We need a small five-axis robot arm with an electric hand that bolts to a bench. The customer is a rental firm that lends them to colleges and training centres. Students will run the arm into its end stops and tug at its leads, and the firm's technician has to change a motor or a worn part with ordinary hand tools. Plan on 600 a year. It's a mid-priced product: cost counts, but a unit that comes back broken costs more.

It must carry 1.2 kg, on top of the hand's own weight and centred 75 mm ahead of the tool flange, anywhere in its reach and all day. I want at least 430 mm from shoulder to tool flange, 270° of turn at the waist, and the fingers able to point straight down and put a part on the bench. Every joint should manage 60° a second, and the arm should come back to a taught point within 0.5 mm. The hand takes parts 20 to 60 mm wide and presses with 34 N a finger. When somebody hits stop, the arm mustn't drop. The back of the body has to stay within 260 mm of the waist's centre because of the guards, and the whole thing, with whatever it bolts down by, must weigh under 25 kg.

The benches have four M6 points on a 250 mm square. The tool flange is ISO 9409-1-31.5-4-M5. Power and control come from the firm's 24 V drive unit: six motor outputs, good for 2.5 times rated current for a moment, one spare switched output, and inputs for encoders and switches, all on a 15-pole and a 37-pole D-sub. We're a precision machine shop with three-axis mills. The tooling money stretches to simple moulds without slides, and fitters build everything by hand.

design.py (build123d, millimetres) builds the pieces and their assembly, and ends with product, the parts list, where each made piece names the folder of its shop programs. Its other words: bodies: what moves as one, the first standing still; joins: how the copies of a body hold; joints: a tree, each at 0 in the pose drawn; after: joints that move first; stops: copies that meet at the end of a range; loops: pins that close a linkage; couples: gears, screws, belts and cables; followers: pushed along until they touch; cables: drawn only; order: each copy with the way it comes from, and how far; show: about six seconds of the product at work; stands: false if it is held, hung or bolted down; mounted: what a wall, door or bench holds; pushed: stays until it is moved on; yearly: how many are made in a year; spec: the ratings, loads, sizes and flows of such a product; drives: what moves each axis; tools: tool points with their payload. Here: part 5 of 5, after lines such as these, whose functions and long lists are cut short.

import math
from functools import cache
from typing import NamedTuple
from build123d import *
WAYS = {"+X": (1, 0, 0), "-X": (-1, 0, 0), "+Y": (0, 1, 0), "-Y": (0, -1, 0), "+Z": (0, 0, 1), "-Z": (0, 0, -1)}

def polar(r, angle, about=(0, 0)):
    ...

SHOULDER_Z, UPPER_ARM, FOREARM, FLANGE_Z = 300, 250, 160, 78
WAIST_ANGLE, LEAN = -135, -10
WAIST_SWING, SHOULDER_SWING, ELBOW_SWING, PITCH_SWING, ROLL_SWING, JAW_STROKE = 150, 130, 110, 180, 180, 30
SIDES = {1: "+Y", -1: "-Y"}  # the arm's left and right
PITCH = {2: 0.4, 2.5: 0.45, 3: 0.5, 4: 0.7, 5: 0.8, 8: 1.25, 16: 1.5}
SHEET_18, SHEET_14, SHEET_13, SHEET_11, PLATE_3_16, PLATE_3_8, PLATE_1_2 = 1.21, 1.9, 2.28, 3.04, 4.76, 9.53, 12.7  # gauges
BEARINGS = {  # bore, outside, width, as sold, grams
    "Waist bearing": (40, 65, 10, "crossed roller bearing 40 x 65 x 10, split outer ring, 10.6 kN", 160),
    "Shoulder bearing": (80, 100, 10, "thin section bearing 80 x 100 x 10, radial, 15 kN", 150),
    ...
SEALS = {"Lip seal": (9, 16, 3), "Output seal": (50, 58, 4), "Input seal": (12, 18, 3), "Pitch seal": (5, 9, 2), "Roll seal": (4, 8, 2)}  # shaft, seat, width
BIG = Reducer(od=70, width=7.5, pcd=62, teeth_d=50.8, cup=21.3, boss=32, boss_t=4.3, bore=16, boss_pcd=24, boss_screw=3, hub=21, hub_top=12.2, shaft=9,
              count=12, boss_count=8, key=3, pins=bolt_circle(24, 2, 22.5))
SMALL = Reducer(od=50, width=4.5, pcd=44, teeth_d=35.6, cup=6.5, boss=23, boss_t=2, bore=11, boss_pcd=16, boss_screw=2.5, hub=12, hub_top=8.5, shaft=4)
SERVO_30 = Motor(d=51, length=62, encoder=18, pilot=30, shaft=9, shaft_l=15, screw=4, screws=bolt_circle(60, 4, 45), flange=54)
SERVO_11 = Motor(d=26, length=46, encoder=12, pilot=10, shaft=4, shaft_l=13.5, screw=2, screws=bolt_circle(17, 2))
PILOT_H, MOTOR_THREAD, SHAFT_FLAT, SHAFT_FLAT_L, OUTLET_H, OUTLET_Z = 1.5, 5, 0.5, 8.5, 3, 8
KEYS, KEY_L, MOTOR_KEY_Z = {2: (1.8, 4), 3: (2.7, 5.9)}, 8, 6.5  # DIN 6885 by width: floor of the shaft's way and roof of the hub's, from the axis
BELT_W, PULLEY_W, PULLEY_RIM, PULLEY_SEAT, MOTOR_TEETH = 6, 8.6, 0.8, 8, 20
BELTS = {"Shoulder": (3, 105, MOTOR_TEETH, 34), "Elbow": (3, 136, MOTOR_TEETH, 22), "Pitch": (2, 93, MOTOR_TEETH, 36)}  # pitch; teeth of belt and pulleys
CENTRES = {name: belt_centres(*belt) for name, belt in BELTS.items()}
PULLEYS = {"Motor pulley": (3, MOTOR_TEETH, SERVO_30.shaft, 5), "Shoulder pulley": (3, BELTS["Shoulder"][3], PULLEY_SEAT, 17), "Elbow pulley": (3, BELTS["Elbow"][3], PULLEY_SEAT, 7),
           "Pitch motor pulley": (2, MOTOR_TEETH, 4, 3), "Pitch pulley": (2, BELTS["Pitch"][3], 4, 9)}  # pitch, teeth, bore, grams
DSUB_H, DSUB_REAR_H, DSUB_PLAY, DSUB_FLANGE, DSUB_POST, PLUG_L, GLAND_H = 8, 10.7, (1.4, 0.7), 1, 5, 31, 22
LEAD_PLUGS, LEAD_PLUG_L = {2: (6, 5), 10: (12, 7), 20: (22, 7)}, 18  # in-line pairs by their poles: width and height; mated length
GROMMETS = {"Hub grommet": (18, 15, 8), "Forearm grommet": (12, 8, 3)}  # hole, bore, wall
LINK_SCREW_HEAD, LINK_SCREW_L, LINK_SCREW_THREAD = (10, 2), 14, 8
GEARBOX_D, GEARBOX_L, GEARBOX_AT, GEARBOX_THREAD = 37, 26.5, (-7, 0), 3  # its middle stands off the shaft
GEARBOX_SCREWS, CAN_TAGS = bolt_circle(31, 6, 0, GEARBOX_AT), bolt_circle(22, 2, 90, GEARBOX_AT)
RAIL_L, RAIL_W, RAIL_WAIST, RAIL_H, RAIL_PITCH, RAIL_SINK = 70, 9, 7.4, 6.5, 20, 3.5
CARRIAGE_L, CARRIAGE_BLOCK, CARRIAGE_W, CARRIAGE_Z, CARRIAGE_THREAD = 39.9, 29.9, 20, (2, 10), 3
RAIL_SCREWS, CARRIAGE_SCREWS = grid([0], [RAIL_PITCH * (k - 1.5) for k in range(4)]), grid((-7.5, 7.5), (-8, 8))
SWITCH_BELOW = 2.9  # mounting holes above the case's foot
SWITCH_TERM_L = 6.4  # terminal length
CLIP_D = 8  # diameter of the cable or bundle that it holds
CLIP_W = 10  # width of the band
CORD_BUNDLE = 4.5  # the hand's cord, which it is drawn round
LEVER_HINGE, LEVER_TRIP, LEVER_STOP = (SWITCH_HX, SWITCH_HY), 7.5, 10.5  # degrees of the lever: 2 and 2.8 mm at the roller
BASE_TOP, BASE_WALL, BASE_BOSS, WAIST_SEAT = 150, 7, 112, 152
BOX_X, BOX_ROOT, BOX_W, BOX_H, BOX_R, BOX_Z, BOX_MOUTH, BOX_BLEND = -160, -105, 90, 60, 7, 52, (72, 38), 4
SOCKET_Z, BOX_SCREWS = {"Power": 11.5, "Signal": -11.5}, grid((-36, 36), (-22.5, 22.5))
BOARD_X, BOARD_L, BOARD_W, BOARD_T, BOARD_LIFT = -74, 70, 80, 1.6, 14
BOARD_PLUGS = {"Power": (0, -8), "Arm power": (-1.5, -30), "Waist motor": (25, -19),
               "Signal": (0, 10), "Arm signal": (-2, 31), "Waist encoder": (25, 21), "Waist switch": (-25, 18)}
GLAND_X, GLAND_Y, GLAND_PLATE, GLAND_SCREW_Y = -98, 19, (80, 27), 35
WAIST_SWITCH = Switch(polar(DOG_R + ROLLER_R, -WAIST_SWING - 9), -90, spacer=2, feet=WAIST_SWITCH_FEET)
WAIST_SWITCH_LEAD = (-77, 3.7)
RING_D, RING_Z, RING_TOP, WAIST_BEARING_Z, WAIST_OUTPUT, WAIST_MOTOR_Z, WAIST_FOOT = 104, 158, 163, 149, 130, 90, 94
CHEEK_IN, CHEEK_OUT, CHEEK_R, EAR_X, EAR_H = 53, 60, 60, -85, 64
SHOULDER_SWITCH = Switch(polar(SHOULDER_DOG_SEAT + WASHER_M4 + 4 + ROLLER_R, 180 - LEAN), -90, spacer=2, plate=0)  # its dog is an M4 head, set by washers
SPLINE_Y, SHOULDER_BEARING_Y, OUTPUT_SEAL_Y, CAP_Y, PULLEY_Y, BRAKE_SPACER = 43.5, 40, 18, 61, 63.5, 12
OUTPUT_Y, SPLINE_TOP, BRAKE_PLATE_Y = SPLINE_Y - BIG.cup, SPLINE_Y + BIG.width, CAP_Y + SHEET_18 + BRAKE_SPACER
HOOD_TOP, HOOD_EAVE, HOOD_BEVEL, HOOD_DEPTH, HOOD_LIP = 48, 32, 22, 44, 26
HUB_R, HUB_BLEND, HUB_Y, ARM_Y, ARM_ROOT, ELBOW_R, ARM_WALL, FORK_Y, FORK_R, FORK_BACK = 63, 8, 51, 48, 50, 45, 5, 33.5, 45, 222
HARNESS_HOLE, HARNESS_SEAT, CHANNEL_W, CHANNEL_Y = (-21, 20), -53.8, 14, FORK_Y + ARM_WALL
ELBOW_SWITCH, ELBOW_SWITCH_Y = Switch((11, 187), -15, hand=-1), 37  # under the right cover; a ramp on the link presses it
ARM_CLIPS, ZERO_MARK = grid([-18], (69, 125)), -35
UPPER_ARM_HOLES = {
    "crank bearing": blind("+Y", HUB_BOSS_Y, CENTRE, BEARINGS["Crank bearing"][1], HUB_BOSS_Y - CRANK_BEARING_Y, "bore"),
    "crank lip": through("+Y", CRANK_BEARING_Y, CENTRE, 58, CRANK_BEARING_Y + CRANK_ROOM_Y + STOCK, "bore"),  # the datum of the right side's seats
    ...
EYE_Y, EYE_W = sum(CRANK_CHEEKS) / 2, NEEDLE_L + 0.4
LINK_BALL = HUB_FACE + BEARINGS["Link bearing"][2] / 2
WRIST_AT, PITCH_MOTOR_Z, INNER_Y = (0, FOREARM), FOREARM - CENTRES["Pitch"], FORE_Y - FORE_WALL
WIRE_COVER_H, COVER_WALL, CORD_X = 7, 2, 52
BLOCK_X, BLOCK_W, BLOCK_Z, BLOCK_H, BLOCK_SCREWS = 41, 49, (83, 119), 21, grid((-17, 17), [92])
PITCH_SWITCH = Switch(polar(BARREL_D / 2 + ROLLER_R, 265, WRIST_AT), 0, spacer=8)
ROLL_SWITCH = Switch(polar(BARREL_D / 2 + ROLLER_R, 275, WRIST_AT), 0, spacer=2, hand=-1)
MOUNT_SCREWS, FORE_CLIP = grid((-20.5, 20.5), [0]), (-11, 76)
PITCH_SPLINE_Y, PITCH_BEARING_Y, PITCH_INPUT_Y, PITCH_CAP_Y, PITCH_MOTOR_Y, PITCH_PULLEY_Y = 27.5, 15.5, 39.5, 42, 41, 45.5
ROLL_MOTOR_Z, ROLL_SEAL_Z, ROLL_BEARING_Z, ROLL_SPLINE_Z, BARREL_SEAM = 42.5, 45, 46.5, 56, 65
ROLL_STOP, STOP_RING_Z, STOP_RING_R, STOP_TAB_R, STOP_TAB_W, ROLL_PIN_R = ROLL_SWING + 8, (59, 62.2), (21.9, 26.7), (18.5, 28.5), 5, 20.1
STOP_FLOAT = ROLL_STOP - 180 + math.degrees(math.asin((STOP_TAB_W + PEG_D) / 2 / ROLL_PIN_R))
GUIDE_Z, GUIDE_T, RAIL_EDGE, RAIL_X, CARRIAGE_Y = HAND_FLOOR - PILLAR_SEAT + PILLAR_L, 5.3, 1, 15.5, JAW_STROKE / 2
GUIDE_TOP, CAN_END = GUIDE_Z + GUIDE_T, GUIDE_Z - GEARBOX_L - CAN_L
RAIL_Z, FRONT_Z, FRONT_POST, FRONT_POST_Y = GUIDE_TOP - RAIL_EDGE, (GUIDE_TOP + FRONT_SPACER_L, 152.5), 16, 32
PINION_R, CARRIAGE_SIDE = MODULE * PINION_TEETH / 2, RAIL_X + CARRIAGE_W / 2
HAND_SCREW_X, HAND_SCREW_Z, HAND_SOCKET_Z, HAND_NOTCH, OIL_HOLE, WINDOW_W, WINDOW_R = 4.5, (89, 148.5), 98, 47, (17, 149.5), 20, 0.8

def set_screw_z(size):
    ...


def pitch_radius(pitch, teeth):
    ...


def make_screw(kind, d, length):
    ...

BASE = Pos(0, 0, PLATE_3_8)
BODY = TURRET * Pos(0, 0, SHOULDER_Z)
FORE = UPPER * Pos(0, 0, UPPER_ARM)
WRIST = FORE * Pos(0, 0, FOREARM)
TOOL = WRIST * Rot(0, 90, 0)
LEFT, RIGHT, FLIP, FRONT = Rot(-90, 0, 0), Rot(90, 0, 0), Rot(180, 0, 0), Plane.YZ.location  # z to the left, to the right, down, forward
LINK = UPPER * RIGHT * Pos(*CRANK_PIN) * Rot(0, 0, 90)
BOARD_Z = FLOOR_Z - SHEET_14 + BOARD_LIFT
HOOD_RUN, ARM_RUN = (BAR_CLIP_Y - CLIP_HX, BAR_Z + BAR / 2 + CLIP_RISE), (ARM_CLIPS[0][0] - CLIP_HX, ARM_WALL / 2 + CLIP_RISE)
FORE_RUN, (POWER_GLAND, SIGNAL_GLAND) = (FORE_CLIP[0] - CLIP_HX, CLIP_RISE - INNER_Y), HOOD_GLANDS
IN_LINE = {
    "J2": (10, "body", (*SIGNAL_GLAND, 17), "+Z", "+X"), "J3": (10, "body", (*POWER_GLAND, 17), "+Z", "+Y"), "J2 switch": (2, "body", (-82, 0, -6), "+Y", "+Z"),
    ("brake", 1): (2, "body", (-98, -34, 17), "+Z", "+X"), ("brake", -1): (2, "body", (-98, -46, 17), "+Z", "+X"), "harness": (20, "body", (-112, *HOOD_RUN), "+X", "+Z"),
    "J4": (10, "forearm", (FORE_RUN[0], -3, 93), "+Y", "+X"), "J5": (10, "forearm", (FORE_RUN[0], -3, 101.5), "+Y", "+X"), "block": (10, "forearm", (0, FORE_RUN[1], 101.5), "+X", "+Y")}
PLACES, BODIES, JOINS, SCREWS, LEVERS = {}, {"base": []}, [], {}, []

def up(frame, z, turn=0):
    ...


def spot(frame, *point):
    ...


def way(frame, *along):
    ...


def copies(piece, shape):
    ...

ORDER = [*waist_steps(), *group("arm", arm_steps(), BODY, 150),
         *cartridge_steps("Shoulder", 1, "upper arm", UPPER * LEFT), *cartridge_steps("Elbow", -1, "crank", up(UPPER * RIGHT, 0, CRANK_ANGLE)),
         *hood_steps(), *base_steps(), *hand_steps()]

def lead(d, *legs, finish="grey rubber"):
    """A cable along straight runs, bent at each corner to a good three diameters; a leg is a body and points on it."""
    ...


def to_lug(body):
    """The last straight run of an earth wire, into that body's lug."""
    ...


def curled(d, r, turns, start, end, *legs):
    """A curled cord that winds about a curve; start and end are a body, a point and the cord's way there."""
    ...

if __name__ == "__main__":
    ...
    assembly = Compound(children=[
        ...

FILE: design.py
        *copies("Cap screw M3x16", make_screw("Cap screw", 3, 16)),  # Cap screw M3x16
        *copies("Cap screw M3x20", make_screw("Cap screw", 3, 20)),  # Cap screw M3x20
        *copies("Cap screw M3x25", make_screw("Cap screw", 3, 25)),  # Cap screw M3x25
        *copies("Cap screw M3x40", make_screw("Cap screw", 3, 40)),  # Cap screw M3x40
        *copies("Cap screw M3x50", make_screw("Cap screw", 3, 50)),  # Cap screw M3x50
        *copies("Cap screw M3x6", make_screw("Cap screw", 3, 6)),  # Cap screw M3x6
        *copies("Cap screw M3x8", make_screw("Cap screw", 3, 8)),  # Cap screw M3x8
        *copies("Cap screw M4x10", make_screw("Cap screw", 4, 10)),  # Cap screw M4x10
        *copies("Cap screw M4x12", make_screw("Cap screw", 4, 12)),  # Cap screw M4x12
        *copies("Cap screw M4x20", make_screw("Cap screw", 4, 20)),  # Cap screw M4x20
        *copies("Cap screw M4x6", make_screw("Cap screw", 4, 6)),  # Cap screw M4x6
        *copies("Cap screw M4x8", make_screw("Cap screw", 4, 8)),  # Cap screw M4x8
        *copies("Cap screw M5x20", make_screw("Cap screw", 5, 20)),  # Cap screw M5x20
        *copies("Cap screw M8x25", make_screw("Cap screw", 8, 25)),  # Cap screw M8x25
        *copies("Countersunk screw M3x10", make_screw("Countersunk screw", 3, 10)),  # Countersunk screw M3x10
        *copies("Countersunk screw M3x12", make_screw("Countersunk screw", 3, 12)),  # Countersunk screw M3x12
        *copies("Countersunk screw M4x16", make_screw("Countersunk screw", 4, 16)),  # Countersunk screw M4x16
        *copies("Flat screw M2x12", make_screw("Flat screw", 2, 12)),  # Flat screw M2x12
        *copies("Pan screw M2.5x5", make_screw("Pan screw", 2.5, 5)),  # Pan screw M2.5x5
        *copies("Pan screw M2x10", make_screw("Pan screw", 2, 10)),  # Pan screw M2x10
        *copies("Pan screw M2x12", make_screw("Pan screw", 2, 12)),  # Pan screw M2x12
        *copies("Pan screw M2x16", make_screw("Pan screw", 2, 16)),  # Pan screw M2x16
        *copies("Pan screw M2x5", make_screw("Pan screw", 2, 5)),  # Pan screw M2x5
        *copies("Pan screw M2x8", make_screw("Pan screw", 2, 8)),  # Pan screw M2x8
        *copies("Pan screw M3x10", make_screw("Pan screw", 3, 10)),  # Pan screw M3x10
        *copies("Pan screw M3x25", make_screw("Pan screw", 3, 25)),  # Pan screw M3x25

        *copies("Pan screw M3x8", make_screw("Pan screw", 3, 8)),  # Pan screw M3x8
        *copies("Set screw M3x3", make_screw("Set screw", 3, 3)),  # Set screw M3x3
        *copies("Set screw M3x4", make_screw("Set screw", 3, 4)),  # Set screw M3x4
        *copies("Set screw M3x5", make_screw("Set screw", 3, 5)),  # Set screw M3x5
        *copies("Tapping screw 2.9x13", make_screw("Tapping screw", 2.9, 13)),  # Tapping screw 2.9x13
    ])

GREY, WHITE, BLACK = "#6c6e72 paint", "#d8d6d4 paint", "#1c1d20 paint"
CREAM, WHITE_ABS, ALLOY, STEEL = "#dccb8e plastic", "#d8d6d4 plastic", "aluminium 6061-T6", "steel C45"
MICROSWITCH, RING_TERMINAL = "subminiature microswitch with lever, roller, 20 x 10, gold contacts for 1 mA to 0.1 A, solder", "crimp ring terminal M3, red, 0.5-1.5 mm2"
JAW_RAIL, NEEDLE_BEARING = "profile rail and carriage miniature 9, long, 70 long, 2.55 kN", "drawn cup needle roller bearing HN0808, full complement, 8 x 12 x 8, 6.7 kN static"
GEAR_MOTOR = "DC gear motor JGB37-520, 24 V, 168 to 1, 0.7 N m at 35 rpm, 37 x 52, 6 mm D shaft"
MADE = [  # material, finish, pieces
    ("aluminium A356", GREY, "Base, Body"), ("aluminium A356", WHITE, "Upper arm, Forearm"),  # the foundry treats these to T6, which no step shows
    ("ABS", CREAM, "Upper hood, Lower hood"), ("ABS", WHITE_ABS, "Belt cover, Wire cover, Switch cover"),
    ("ABS", "#6c6e72 plastic", "Switch dome"), ("ABS", "#5c584c plastic", "Right access cover, Left access cover"),
    (ALLOY, "aluminium", "Motor flange, Shoulder housing, Input cap, Cross bar, Pitch cap, Pitch motor mount, Hand guide"),
    (ALLOY, WHITE, "Wrist housing, Wrist cheek, Pitch housing, Roll housing"), (ALLOY, "#e6e8e2 paint", "Finger"),
    (ALLOY, "black anodised", "Waist dog, Roll sleeve, Hand base, Hand front, Jaw"),
    ("aluminium 7075-T6", "black anodised", "Tool flange"), ("aluminium 7075-T6", "aluminium", "Elbow hub, Hub spacer, Elbow spigot, Spigot clamp, Roll clamp"),
    ("aluminium 5052-H32", WHITE, "Arm cover, Link cover"), ("aluminium 5052-H32", GREY, "Gland plate"), ("aluminium 5052-H32", "aluminium", "Bench plate, Elbow retainer"),
    (STEEL, "steel", "Waist shaft, Large cup clamp, Small cup clamp, Input shaft, Pitch shaft, Crank, Output flange, Pinion"),
    (STEEL, "zinc steel", "Waist housing, Waist ring, Waist stop"), ("brass C360", "brass", "Rack"),
    ("mild steel S235", "zinc steel", "Floor plate, Connector plate, Motor plate, Brake plate, Crank plate, Input retainer, Pitch retainer, Stop ring, Switch plate, Waist switch plate"),
    ("structural steel S355", "zinc steel", "Elbow link"),
    ("aluminium 5052-H32", BLACK, "Upper hand cover, Lower hand cover"), ("FR4", "green", "Junction board")]


def unit(sold_as, material, finish, grams, *threads, **more):
    return {"bought": sold_as, "material": material, "finish": finish, "grams": grams, **({"threads": list(threads)} if threads else {}), **more}


def thread(d, start, end, male=False, pitch=None):
    return {"male": male, "d": d, "pitch": pitch or PITCH[d], "from": list(start), "to": list(end)}


def piece_list():
    pieces = {name: {"folder": name.lower().replace(" ", "_"), "material": material, "finish": finish} for material, finish, names in MADE for name in names.split(", ")}
    pieces["Elbow link"]["set"] = True
    for name, sold_as in SCREWS.items():
        pieces[name] = {"bought": sold_as + " 12.9" * (name in ("Cap screw M3x14", "Cap screw M3x16", "Cap screw M2.5x8")),
                        "finish": "zinc steel" if name in ("Cap screw M8x25", "Pan screw M3x10", "Pan screw M2.5x5") else "blackened steel"}
    for name, (*_, sold_as, grams) in BEARINGS.items():
        for ring, share in (("inner", 0.35), ("outer", 0.65)):
            pieces[f"{name} {ring} ring"] = unit(sold_as, "bearing steel", "steel", round(grams * share)) if grams else {"bought": sold_as}
    for name, size, rating, grams in (("Large", BIG, "cup component set 20, 100 to 1, 40 N m", (130, 56, 84)),
                                      ("Pitch", SMALL, "short cup set 14, 100 to 1, 5.4 N m", (32, 12, 27)), ("Roll", SMALL, "short cup set 14, 110 to 1, 5.4 N m", (32, 12, 27))):
        sold_as, z = f"strain wave reducer, {rating}", set_screw_z(size)
        pieces[f"{name} circular spline"] = unit(sold_as, "cast iron", "grey steel", grams[0])
        pieces[f"{name} flexspline"] = unit(sold_as, "alloy steel", "bright steel", grams[1])
        set_screws = [thread(3, (*polar(size.shaft / 2, a), z), (*polar(size.hub / 2, a), z)) for a in ((90, 180) if size.key else (90,))]
        pieces[f"{name} wave generator"] = unit(sold_as, "bearing steel", "bright steel", grams[2], *set_screws)
    for name, size, sold_as, grams in (
            ("Large motor", SERVO_30, "brushed DC servo motor 24 V 30 W, 0.143 N m at 2000 rpm, with optical encoder of 200 lines", (620, 230, 35, 6)),
            ("Small motor", SERVO_11, "brushed DC servo motor 24 V 11 W, 0.035 N m at 3000 rpm, with optical encoder of 96 lines", (100, 38, 8, 1))):
        pieces[f"{name} case"] = unit(sold_as, "steel", "black paint", grams[0], *[thread(size.screw, (*p, 0), (*p, -MOTOR_THREAD)) for p in size.screws])
        pieces[f"{name} armature"] = unit(sold_as, "steel", "steel", grams[1])
        pieces[f"{name} encoder"] = unit(sold_as, "PC", "black plastic", grams[2])
        pieces[f"{name} code disc"] = unit(sold_as, "stainless steel", "steel", grams[3])
    for name, (pitch, teeth, bore, grams) in PULLEYS.items():
        pieces[name] = unit(f"timing pulley round-tooth {pitch} mm, {teeth} teeth, {BELT_W} mm belt, bore {bore}", "aluminium", "aluminium", grams,
                            thread(3, (0, bore / 2, PULLEY_W / 2), (0, pitch_radius(pitch, teeth) - 1.2, PULLEY_W / 2)))
    for name, (pitch, teeth, *_) in BELTS.items():
        pieces[f"{name} belt"] = unit(f"timing belt round-tooth {pitch} mm, {BELT_W} wide, endless, {pitch * teeth} long, {teeth} teeth", "rubber", "black rubber", round(pitch ** 2 * teeth / 230), flexible=True)
    for name, grams in (("magnet", 148), ("armature", 29), ("rotor", 13)):
        pieces[f"Brake {name}"] = unit("spring-applied brake 0.5 N m, 24 V, bore 6, 46 x 25", "mild steel S235", "zinc steel", grams)
    for name, poles in (("Power", 15), ("Signal", 37)):
        pieces[f"{name} socket"] = unit(f"D-sub panel connector, {poles} poles, 7.5 A", "steel", "zinc steel", poles // 2 + 4)
        pieces[f"{name} plug"] = unit(f"D-sub cable connector with metal hood, {poles} poles, 7.5 A", "zinc", "chrome", 2 * poles + 20)
    for poles in LEAD_PLUGS:
        for half in ("socket", "plug"):
            pieces[f"Lead {half} {poles}"] = unit(f"keyed and latching in-line connector pair, {poles} poles, 2 mm pitch, 3 A", "PA6", "white plastic", round(0.3 + poles / 16, 1))
    return pieces | {
        "Home switch": unit(MICROSWITCH, "PBT", "black plastic", 1.3), "Switch terminals": unit(MICROSWITCH, "brass", "silver-plated", 0.28),
        "Switch lever": unit(MICROSWITCH, "stainless spring steel 301", "steel", 0.25),
        **{name: unit(f"single-lip grease seal {shaft} x {seat} x {width}, NBR on a steel ring", "rubber NBR", "black rubber", round((seat ** 2 - shaft ** 2) * width / 600, 1))
           for name, (shaft, seat, width) in SEALS.items()},
        "Jaw rail": unit(JAW_RAIL, "stainless steel", "steel", 27),
        "Jaw carriage": unit(JAW_RAIL, "stainless steel", "steel", 26, *[thread(3, (*p, CARRIAGE_Z[1]), (*p, CARRIAGE_Z[1] - CARRIAGE_THREAD)) for p in CARRIAGE_SCREWS]),
        "Hand motor case": unit(GEAR_MOTOR, "steel", "zinc steel", 160, *[thread(3, (*p, 0), (*p, -GEARBOX_THREAD)) for p in GEARBOX_SCREWS]),
        "Hand motor armature": unit(GEAR_MOTOR, "steel", "steel", 7),
        "Needle bearing cup": unit(NEEDLE_BEARING, "bearing steel", "steel", 1.3), "Needle bearing rollers": unit(NEEDLE_BEARING, "bearing steel", "steel", 1.8),
        "Link shim": unit("hardened shim ring 8 x 14, from a set of 0.4 to 0.6", "spring steel", "steel", 0.4),
        "Flat screw M2x12": unit("cross-recessed countersunk screw ISO 7046 M2 x 12, class 8.8", "steel", "blackened steel", 0.3, thread(2, (0, 0, -1.2), (0, 0, -12), True)),
        "Link screw": unit("low-head shoulder screw, shoulder ground to 6 j5 x 14, M5, class 12.9", "alloy steel", "blackened steel", 5, thread(5, (0, 0, -LINK_SCREW_L), (0, 0, -LINK_SCREW_L - LINK_SCREW_THREAD), True)),
        "Elbow shim": unit("shim ring 70 x 74, from a set of 0.3 to 0.7", "spring steel", "steel", 1.7),
        "Pitch shim": unit("shim ring 22 x 25.8, from a set of 0.2 to 1", "spring steel", "steel", 0.56),
        "Roll shim": unit("shim ring 50 x 54, from a set of 0.3 to 0.8", "spring steel", "steel", 1.2),
        "Shoulder shim": unit("shim ring 80 x 84.5, from a set of 0.3 to 0.7", "spring steel", "steel", 2.3),
        "Buffer": unit("polyurethane buffer 10 x 8, 90 Shore A", "rubber PU", "black rubber", 0.8),
        **{name: unit(f"rubber grommet, bore {bore}, for a {hole} mm hole in a {wall} mm wall", "rubber CR", "black rubber", 1.5, flexible=True) for name, (hole, bore, wall) in GROMMETS.items()},
        "Cable clip": unit("nylon P-clip 8 mm, 10 wide, M4, black", "PA6", "black plastic", 0.75, flexible=True), "Cable tie": unit("nylon tie 2.5 wide, 80 N, closed round a 4.5 mm cord", "PA6", "black plastic", 0.2),
        "Earth lug": unit(RING_TERMINAL, "copper", "tin", 0.42), "Lug sleeve": unit(RING_TERMINAL, "PVC", "red plastic", 0.08),
        "Serrated washer": unit("serrated lock washer DIN 6798 A 3.2", "spring steel", "zinc steel", 0.1),
        **{f"Key {w}x{KEY_L}": unit(f"parallel key DIN 6885 A {w} x {w} x {KEY_L}", STEEL, "steel", w * w / 17) for w in KEYS},
        "Spacer": unit("spacer sleeve 3.2 x 6 x 12", "steel", "zinc steel", 2), "Hand pillar": unit("spacer sleeve 3.2 x 7 x 40", "aluminium", "aluminium", 3.3),
        "Pulley spacer": unit("spacer ring 8.1 x 10 x 2.5", "steel", "steel", 0.5), "Pitch pulley spacer": unit("spacer ring 4.1 x 5.5 x 2", "steel", "steel", 0.17),
        "Front spacer": unit("spacer sleeve 2.7 x 5 x 10", "aluminium", "aluminium", 0.4),
        **{f"Switch spacer {s.spacer}": unit(f"spacer sleeve 2.2 x 4 x {s.spacer}", "brass", "brass", 0.075 * s.spacer) for s in (WAIST_SWITCH, PITCH_SWITCH, ROLL_SWITCH)},
        "Jack post": unit("D-sub jack post M3", "brass", "chrome", 1, thread(3, (0, 0, 0), (0, 0, -4), True), thread(3, (0, 0, DSUB_POST), (0, 0, 0.5))),
        "Gland": unit("domed nylon gland M16 x 1.5 for cords of 5 to 9", "PA6", "#b9b8b2 plastic", 6, thread(16, (0, 0, 0), (0, 0, -8), True)),
        "Gland nut": unit("gland lock nut M16 x 1.5", "PA6", "grey plastic", 1.5, thread(16, (0, 0, 0), (0, 0, 5))),
        "Hand socket": unit("circular panel socket M8, 3 poles, 3 A", "brass", "chrome", 4, thread(8, (0, 0, 0), (0, 0, -5), True, 1), thread(8, (0, 0, 2), (0, 0, 8), True, 1)),
        "Socket nut": unit("panel nut M8 x 1", "brass", "chrome", 1, thread(8, (0, 0, 0), (0, 0, 2.5), pitch=1)),
        "Hand plug": unit("circular cable plug M8, 3 poles, 3 A", "brass", "chrome", 12, thread(8, (0, 0, 3), (0, 0, 9), pitch=1)),
        "Hardened pin": unit("hardened dowel pin 6 m6 x 16 with extractor thread, steel, ISO 8735", "hardened steel, 60 HRC", "ground steel", 3.2),
        "Crank pin": unit("hardened and ground dowel pin 8 x 15, sorted in steps of 0.002", "hardened steel, 60 HRC", "ground steel", 5.9),
        "Hardened pin 3x8": unit("hardened dowel pin 3 m6 x 8, steel, ISO 8734", "hardened steel, 60 HRC", "ground steel", 0.44),
        "Diamond pin 3x8": unit("hardened diamond locating pin, shank 3 m6 x 4, head 2.97 x 4", "hardened steel, 60 HRC", "ground steel", 0.38),
        "Standoff": {"bought": f"STANDOFF M3x{BOARD_LIFT}"}, "Washer M3": {"bought": "ISO7089 M3"}, "Washer M4": {"bought": "ISO7089 M4"},
        "Dowel 3x12": {"bought": "ISO2338 3x12"}, "Dowel 5x10": {"bought": "ISO2338 5x10"}, "Washer M8": {"bought": "ISO7089 M8"}}


def hinge(name, on, moves, frame, *span):
    return {"name": name, "type": "hinge", "on": on, "moves": moves, "at": spot(frame, 0, 0, 0), "axis": way(frame), **({"range": list(span)} if span else {})}


def reduced(follows, drive, ratio, name, k=1):
    return {"follows": follows, "drive": drive, "ratio": ratio, "between": [f"{name} wave generator-{k}", f"{name} flexspline-{k}"], "unit": True}


def belted(name, motor_pulley):
    return {"follows": f"{name.lower()} rotor", "drive": f"{name.lower()} input", "between": [motor_pulley, f"{name} pulley-1"], "belt": f"{name} belt-1"}


def driven(joint, name, k, rated, peak, speed, **more):
    return {"joint": joint, "by": [f"{name} case-{k}", f"{name} armature-{k}"], "rated": rated, "peak": peak, "speed": speed, **more}


def from_board(plug, z):
    x, y = BOARD_PLUGS[plug]
    return (BOARD_X + x, y, BOARD_Z + BOARD_T), (BOARD_X + x, y, z)


def tag(s, x=0.8):
    """Where a lead meets a switch's solder tags."""
    return s.point(x, -SWITCH_BELOW - SWITCH_TERM_L - 1)


def socket_end(name, side=-1):
    """Where the harness's lead enters an in-line socket."""
    _, _, middle, along, _ = IN_LINE[name]
    return tuple(Vector(middle) + Vector(WAYS[along]) * side * LEAD_PLUG_L / 2)


def plug_end(name):
    return socket_end(name, 1)


GRIP_TURN = math.degrees(JAW_STROKE / PINION_R)
GLAND_TOP, POWER_IN, SIGNAL_IN = BASE_TOP + PLATE_3_16 + GLAND_H, (*POWER_GLAND, 6 - HOOD_DEPTH), (*SIGNAL_GLAND, 6 - HOOD_DEPTH)
OUTLET_R, OUTLET_BACK = SERVO_30.d / 2 - 1 + OUTLET_H, SERVO_30.length + OUTLET_Z
HARNESS_Y, HARNESS_FORK, HARNESS_END = (CHANNEL_Y + ARM_Y) / 2, (*ARM_RUN, ARM_CLIPS[1][1] + CLIP_W / 2), (*FORE_RUN, FORE_CLIP[1] + 7)

product = {
    "name": "Five-axis benchtop robot arm with electric hand (Movemaster EX RV-M1)",
    "yearly": 600,
    "pieces": piece_list(),
    "bodies": BODIES,
    # Every screw in the drives and the hand is set with threadlocker
    "joins": JOINS,
    "joints": [
        hinge("waist", "base", "body", up(BASE, WAIST_BEARING_Z + 5), -WAIST_SWING - WAIST_ANGLE, WAIST_SWING - WAIST_ANGLE),
        # The link turns the elbow whenever the shoulder moves; the controller makes up for it, so each runs with the other at 0
        hinge("shoulder", "body", "upper arm", BODY * LEFT, 0, SHOULDER_SWING) | {"after": {"elbow": 0}},
        hinge("elbow", "upper arm", "forearm", FORE * LEFT, 0, ELBOW_SWING) | {"after": {"shoulder": 0}},
        hinge("pitch", "forearm", "wrist", WRIST * LEFT, -PITCH_SWING, 0),
        hinge("roll", "wrist", "hand", up(TOOL, ROLL_BEARING_Z + 4), -ROLL_SWING, ROLL_SWING),
        hinge("grip", "hand", "pinion", up(TOOL, GUIDE_Z) * FLIP, 0, GRIP_TURN),
        *[{"name": jaw, "type": "slide", "on": "hand", "moves": jaw, "at": spot(TOOL, side * RAIL_X, 0, RAIL_Z + RAIL_H / 2), "axis": way(TOOL, 0, -side, 0), "range": [0, JAW_STROKE]}
          for side, jaw in ((1, "left jaw"), (-1, "right jaw"))],
        hinge("stop ring", "wrist", "stop ring", up(TOOL, sum(STOP_RING_Z) / 2), -STOP_FLOAT, STOP_FLOAT),
        hinge("crank", "body", "crank", up(BODY * LEFT, -OUTPUT_Y), 0, SHOULDER_SWING + ELBOW_SWING),
        hinge("link", "crank", "link", up(LINK, EYE_Y) * FLIP, -ELBOW_SWING, 0),
        hinge("waist rotor", "base", "waist rotor", up(BASE, WAIST_MOTOR_Z)),
        hinge("shoulder input", "body", "shoulder input", up(BODY * LEFT, CAP_Y)),
        hinge("shoulder rotor", "body", "shoulder rotor", BODY * LEFT * Pos(-CENTRES["Shoulder"], 0, CHEEK_OUT)),
        hinge("elbow input", "body", "elbow input", up(BODY * LEFT, -CAP_Y)),
        hinge("elbow rotor", "body", "elbow rotor", BODY * LEFT * Pos(-CENTRES["Elbow"], 0, -CHEEK_OUT)),
        hinge("pitch input", "forearm", "pitch input", up(WRIST * LEFT, PITCH_INPUT_Y)),
        hinge("pitch rotor", "forearm", "pitch rotor", up(up(FORE, PITCH_MOTOR_Z) * LEFT, INNER_Y)),
        hinge("roll rotor", "wrist", "roll rotor", up(TOOL, ROLL_MOTOR_Z)),
        *[hinge(name, body, name, pivot, -press, LEVER_STOP - press) for name, body, pivot, press, _ in LEVERS]],
    "loops": [{"between": ["link", "forearm"], "type": "ball", "at": spot(LINK, UPPER_ARM, 0, LINK_BALL), "axis": way(BODY * LEFT)}],
    "couples": [
        reduced("waist rotor", "waist", -100, "Large"), reduced("shoulder input", "shoulder", -100, "Large", 2), reduced("elbow input", "crank", -100, "Large", 3),
        reduced("pitch input", "pitch", -100, "Pitch"), reduced("roll rotor", "roll", -110, "Roll"),
        belted("Shoulder", "Motor pulley-1"), belted("Elbow", "Motor pulley-2"), belted("Pitch", "Pitch motor pulley-1"),
        *[{"follows": jaw, "drive": "grip", "ratio": JAW_STROKE / GRIP_TURN, "between": [f"Rack-{k}", "Pinion-1"]} for k, jaw in ((1, "left jaw"), (2, "right jaw"))]],
    # The five axes' ranges are the controller's. Hard stops lie beyond them: 3 degrees at each end of the waist, 2 of the shoulder and 8 of the roll,
    # and 1.4 and 0.3 past the homes of elbow and pitch, where each lands before its switch bottoms.
    "stops": [{"joint": "grip", "at": 0, "between": ["Jaw-1", "Hand front-1"]}, {"joint": "grip", "at": GRIP_TURN, "between": ["Jaw-1", "Jaw-2"]},
              *[{"joint": "stop ring", "at": side * STOP_FLOAT, "between": ["Stop ring-1", "Roll clamp-1"]} for side in SIDES]],
    "followers": [*[{"joint": name, "between": pair, "toward": -1} for name, *_, pair in LEVERS], {"joint": "stop ring", "between": ["Stop ring-1", "Hardened pin 3x8-2"], "pushed": True}],
    # Motor torque x ratio x 0.7 for the reducer; the drive unit gives 2.5 times the rated current for a moment.
    # Its limits hold shoulder, pitch and roll to 2.3, 1.2 and 2 times, within their reducers' ratings.
    # At the ends of the elbow's range the link carries 1.6 kN at peak torque, 2.9 kN on the brake and 4.2 kN where a back-driven brake slips:
    # 84, 156 and 222 MPa, and the crank's bearing has a static safety of 4, 2.2 and 1.5. There the linkage loses about 0.15 mm at the tool, and sags 0.3 mm at rated load.
    # The racks pull with 70 N each, of which the ball rails leave the fingers 65; the motor's current sets less.
    "drives": [
        driven("waist", "Large motor", 1, 10, 25, 120), driven("shoulder", "Large motor", 2, 17, 39, 72, brake=True),
        driven("elbow", "Large motor", 3, 11, 27, 109, brake=True, **{"with": "shoulder"}),
        driven("pitch", "Small motor", 1, 4.3, 5.3, 100), driven("roll", "Small motor", 2, 2.7, 5.4, 163), driven("grip", "Hand motor", 1, 0.7, 1, 210)],
    "tools": [{"on": "Tool flange-1", "at": spot(TOOL, 0, 0, FLANGE_Z + 75), "payload_kg": 1.2}],
    # Rails, all from the separate drive unit, which holds the mains, the fuses and the current limits, and whose stop circuit cuts the first two:
    #   servo amplifiers, 24 V: J1 and J3 1.9 A each (4.8 A peak), J2 1.9 A (4.4 A), J4 and J5 0.7 A each (0.8 and 1.4 A), hand 0.3 A; two poles each of the power plug
    #   brake output, 24 V 0.6 A: both brakes, which close without current; two poles of the power plug; its last pole is the earth
    #   logic, 5 V 0.3 A: five encoders (A, B, Z to the counters) and five home switches (to the inputs), by the signal plug
    # Both sockets are wired to the junction board. J1's motor, encoder and switch plug into it; all else goes by the two curled cords
    # into the hood, where the leads of J2 and J3 branch off, and on by the arm's harness to J3's switch, J4, J5 and the hand.
    # The harness has 20 cores in 8 mm: seven of 0.5 mm2 for J4, J5, the hand and the earth, and thirteen of 0.14. Motors and brakes end in in-line plugs.
    # In the ten-pole plugs of J2 and J3 each motor lead takes two 3 A poles, and the encoder five.
    # The cores of a motor and of its encoder are drawn as one lead, and those in the hood from one gland
    "cables": [
        *[lead(12, ("base", (BOX_X - 32, 0, BOX_Z + z), (BOX_X - 58, 0, BOX_Z + z), (BOX_X - 110 - z, z, 6.5 - PLATE_3_8), (BOX_X - 150, z, 6.5 - PLATE_3_8)), finish="black rubber") for z in SOCKET_Z.values()],
        *[lead(5, ("base", *from_board(name, BOX_Z + z), (BOX_X + 4, 0, BOX_Z + z))) for name, z in SOCKET_Z.items()],
        *[lead(3, ("base", *from_board(name, 46), (-37.4, side * 2, 46), (-37.4, side * 2, WAIST_MOTOR_Z - OUTLET_BACK), (-OUTLET_R, side * 2, WAIST_MOTOR_Z - OUTLET_BACK)))
          for name, side in (("Waist motor", -1), ("Waist encoder", 1))],  # J1 motor and encoder
        lead(2, ("base", *from_board("Waist switch", 100), (*WAIST_SWITCH_LEAD, 130), (*WAIST_SWITCH_LEAD, 155), (*tag(WAIST_SWITCH, -8), 157))),  # J1 switch
        *[lead(6, ("base", *from_board(name, 80), (GLAND_X, side * GLAND_Y, 125), (GLAND_X, side * GLAND_Y, GLAND_TOP))) for name, side in (("Arm power", -1), ("Arm signal", 1))],
        curled(8, 11, 24, ("base", (GLAND_X, -GLAND_Y, GLAND_TOP), (0, 0, 1)), ("body", (*POWER_GLAND, -HOOD_DEPTH - GLAND_H), (0, 0, 1)),
               ("base", (-126, 0, 184), (-108, 75, 184), (-30, 130, 186)), ("body", (-128, -88, -112), (-146, -48, -92))),
        curled(8, 11, 16, ("base", (GLAND_X, GLAND_Y, GLAND_TOP), (0, 0, 1)), ("body", (*SIGNAL_GLAND, -HOOD_DEPTH - GLAND_H), (0, 0, 1)),
               ("base", (-88, 48, 203), (-35, 97, 198)), ("body", (-100, -62, -92))),
        # in the hood: motors and encoders of J2 and J3, J2's switch, the brakes, and the two cords' cores that go on to the arm
        *[part for name, start, x, side in (("J2", SIGNAL_IN, -CENTRES["Shoulder"], 1), ("J3", POWER_IN, -CENTRES["Elbow"], -1)) for y in [side * (CHEEK_OUT - OUTLET_BACK)]
          for part in (lead(4, ("body", start, socket_end(name))), lead(4, ("body", plug_end(name), (*start[:2], 41), (x, y, 41), (x, y, OUTLET_R))))],
        lead(2, ("body", SIGNAL_IN, (*SIGNAL_GLAND, -6), (-82, -30, -6), socket_end("J2 switch"))),
        lead(2, ("body", plug_end("J2 switch"), (-82, 25, -6), (-86, CHEEK_IN - SHOULDER_SWITCH.middle(), -6))),
        *[part for side in SIDES for name in [("brake", side)] for at in [IN_LINE[name][2][:2]] for part in (
            lead(2.5, ("body", SIGNAL_IN, (*SIGNAL_GLAND, -10), (*at, 0), socket_end(name))),
            lead(2.5, ("body", plug_end(name), (*at, 38), (-84, side * 48, 38), (-60, side * 67, 35), (-48, side * 75, 24), (-32, side * 86, 14), (-22, side * 89, 8))))],
        lead(4, ("body", POWER_IN, (*POWER_GLAND, HOOD_RUN[1]), socket_end("harness"))),
        lead(4, ("body", SIGNAL_IN, (*SIGNAL_GLAND, 4), (-141, -42, 4), (-141, -42, HOOD_RUN[1]), socket_end("harness"))),
        # The arm's harness: from its clip in the hood into the neck, at a slant through the hub, up the left half of the upper arm and through the elbow.
        # The loop in the neck holds what wraps round the hub as the arm swings down; it is drawn with the arm at home
        lead(CLIP_D, ("body", plug_end("harness"), (-71, *HOOD_RUN), (-44, -30, -57), (-42, -22, -103), (18, HARNESS_HOLE[1], -103)),
             ("upper arm", (HARNESS_HOLE[0] + 0.6, HARNESS_HOLE[1], -45.8), *[(x, y, z) for a, y in ((216, 17), (184, 12), (152, 8)) for x, z in [polar(52, a)]], (*ARM_RUN, 41), HARNESS_FORK), finish="black rubber"),
        lead(CLIP_D, ("upper arm", HARNESS_FORK, (*ARM_RUN, 143), (0, HARNESS_Y, 183), (0, HARNESS_Y, UPPER_ARM + 8)), ("forearm", (0, -10, 8), (*FORE_RUN, 62), HARNESS_END), finish="black rubber"),
        lead(2, ("upper arm", HARNESS_FORK, (*ARM_RUN, 138), (14, 8, 146), (14, -ELBOW_SWITCH_Y - ELBOW_SWITCH.middle(), 146),
                 (tag(ELBOW_SWITCH)[0], -ELBOW_SWITCH_Y - ELBOW_SWITCH.middle(), tag(ELBOW_SWITCH)[1]))),  # J3 switch
        *[lead(d, ("forearm", HARNESS_END, (*FORE_RUN, socket_end(name)[2]), socket_end(name))) for name, d in (("J4", 2.5), ("J5", 2.5), ("block", 4))],
        lead(2.5, ("forearm", plug_end("J4"), (FORE_RUN[0], 16, 93), (-18, 16, 74), (0, 10, 76), (0, -25.5, 76), (0, -25.5, PITCH_MOTOR_Z),
                   (0, PITCH_MOTOR_Y - SERVO_11.length - SERVO_11.encoder, PITCH_MOTOR_Z))),  # J4 motor and encoder
        lead(2.5, ("forearm", plug_end("J5"), (FORE_RUN[0], 20, 101.5), (-20, 20, 68), (19, 10, 68), (19, -12, 82), (19, -35, 97), (0, -35, FOREARM)),
             ("wrist", (0, -16.5, 0), (-29, -16.5, 0), (-29, 0, 0), (ROLL_MOTOR_Z - SERVO_11.length - SERVO_11.encoder, 0, 0))),  # J5 motor and encoder
        *[lead(2, ("forearm", plug_end("block"), (18, FORE_RUN[1], 101.5), (24, -3 * s.hand, 97), (BLOCK_X + s.middle(), *tag(s, 8)))) for s in (PITCH_SWITCH, ROLL_SWITCH)],  # J4 and J5 switches
        lead(3, ("forearm", plug_end("block"), (18, FORE_RUN[1], 101.5), (24, 0, 99), (CORD_X, 0, 99), (CORD_X, 0, 88))),  # the hand's lead, its sheath through the tie, and its curled part
        lead(CORD_BUNDLE, ("forearm", (CORD_X, 0, 89), (CORD_X, 0, BLOCK_Z[0])), finish="black rubber"),
        curled(CORD_BUNDLE, 7, 14, ("forearm", (CORD_X, 0, BLOCK_Z[0]), (0, 0, -1)), ("hand", (HAND_SOCKET_Z, 0, -66), (0, 0, 1)),
               ("forearm", (62, -3, 60), (76, -6, 42)), ("hand", (104, 4, -120), (114, 2, -102), (98, 2, -88))),
        *[lead(1.2, ("hand", (HAND_SOCKET_Z, side, -23), (HAND_SOCKET_Z, side, -16), (HAND_SOCKET_Z, side * 21, -11), (HAND_SOCKET_Z, side * 21, -x), (CAN_END - 1.4, side * 21, -x), (CAN_END - 1.4, y, -x)))
          for side, (x, y) in zip(SIDES, CAN_TAGS)],  # from the hand's socket to its motor's two tags
        # earth wires: from the power socket to the base, and from the power cord and the harness to the body, the upper arm and the forearm
        *[lead(1.5, (body, *points, *to_lug(body)), finish="green plastic") for body, *points in (
            ("base", (BOX_X + 4, -10, BOX_Z + SOCKET_Z["Power"]), (-118, -10, BOX_Z + SOCKET_Z["Power"]), (-82, -36, 68)),
            ("body", POWER_IN, (*POWER_GLAND, -26)), ("upper arm", HARNESS_FORK, (*ARM_RUN, 135), (-12, 7, 135)), ("forearm", HARNESS_END, (*FORE_RUN, 92), (-32, -14, 86), (-30, 22, 62)))],
    ],
    "order": ORDER,
    "show": [
        {"move": {"waist": 60, "shoulder": 55, "elbow": 60, "pitch": -25, "roll": 90}, "seconds": 1.4},
        {"move": {"shoulder": 78, "elbow": 78, "pitch": -56}, "seconds": 0.7}, {"move": {"grip": 220}, "seconds": 1.2},
        {"move": {"shoulder": 45, "elbow": 65, "pitch": -10}, "seconds": 0.7}, {"move": {"waist": 170, "roll": -90}, "seconds": 1.3},
        {"move": {"shoulder": 78, "elbow": 78, "pitch": -56}, "seconds": 0.7}, {"move": {"grip": 0}, "seconds": 1.2},
        {"move": {"shoulder": 30, "elbow": 50, "pitch": -100}, "seconds": 0.9}],
    "stands": False,
    "mounted": ["Bench plate-1"],  # by four M6 screws and slot nuts that belong to the bench and are left out
    "spec": {"grams": 21600, "volts": 24, "mates": [["Tool flange-1", "PCD 31.5"]],  # 19 kg of arm, 0.6 kg of hand and, estimated, 2 kg of bench plate
             "work": [{"drive": "grip", "by": "motor", "out": "left jaw", "travel": JAW_STROKE, "newtons": 34, "rated": 700}]},
}
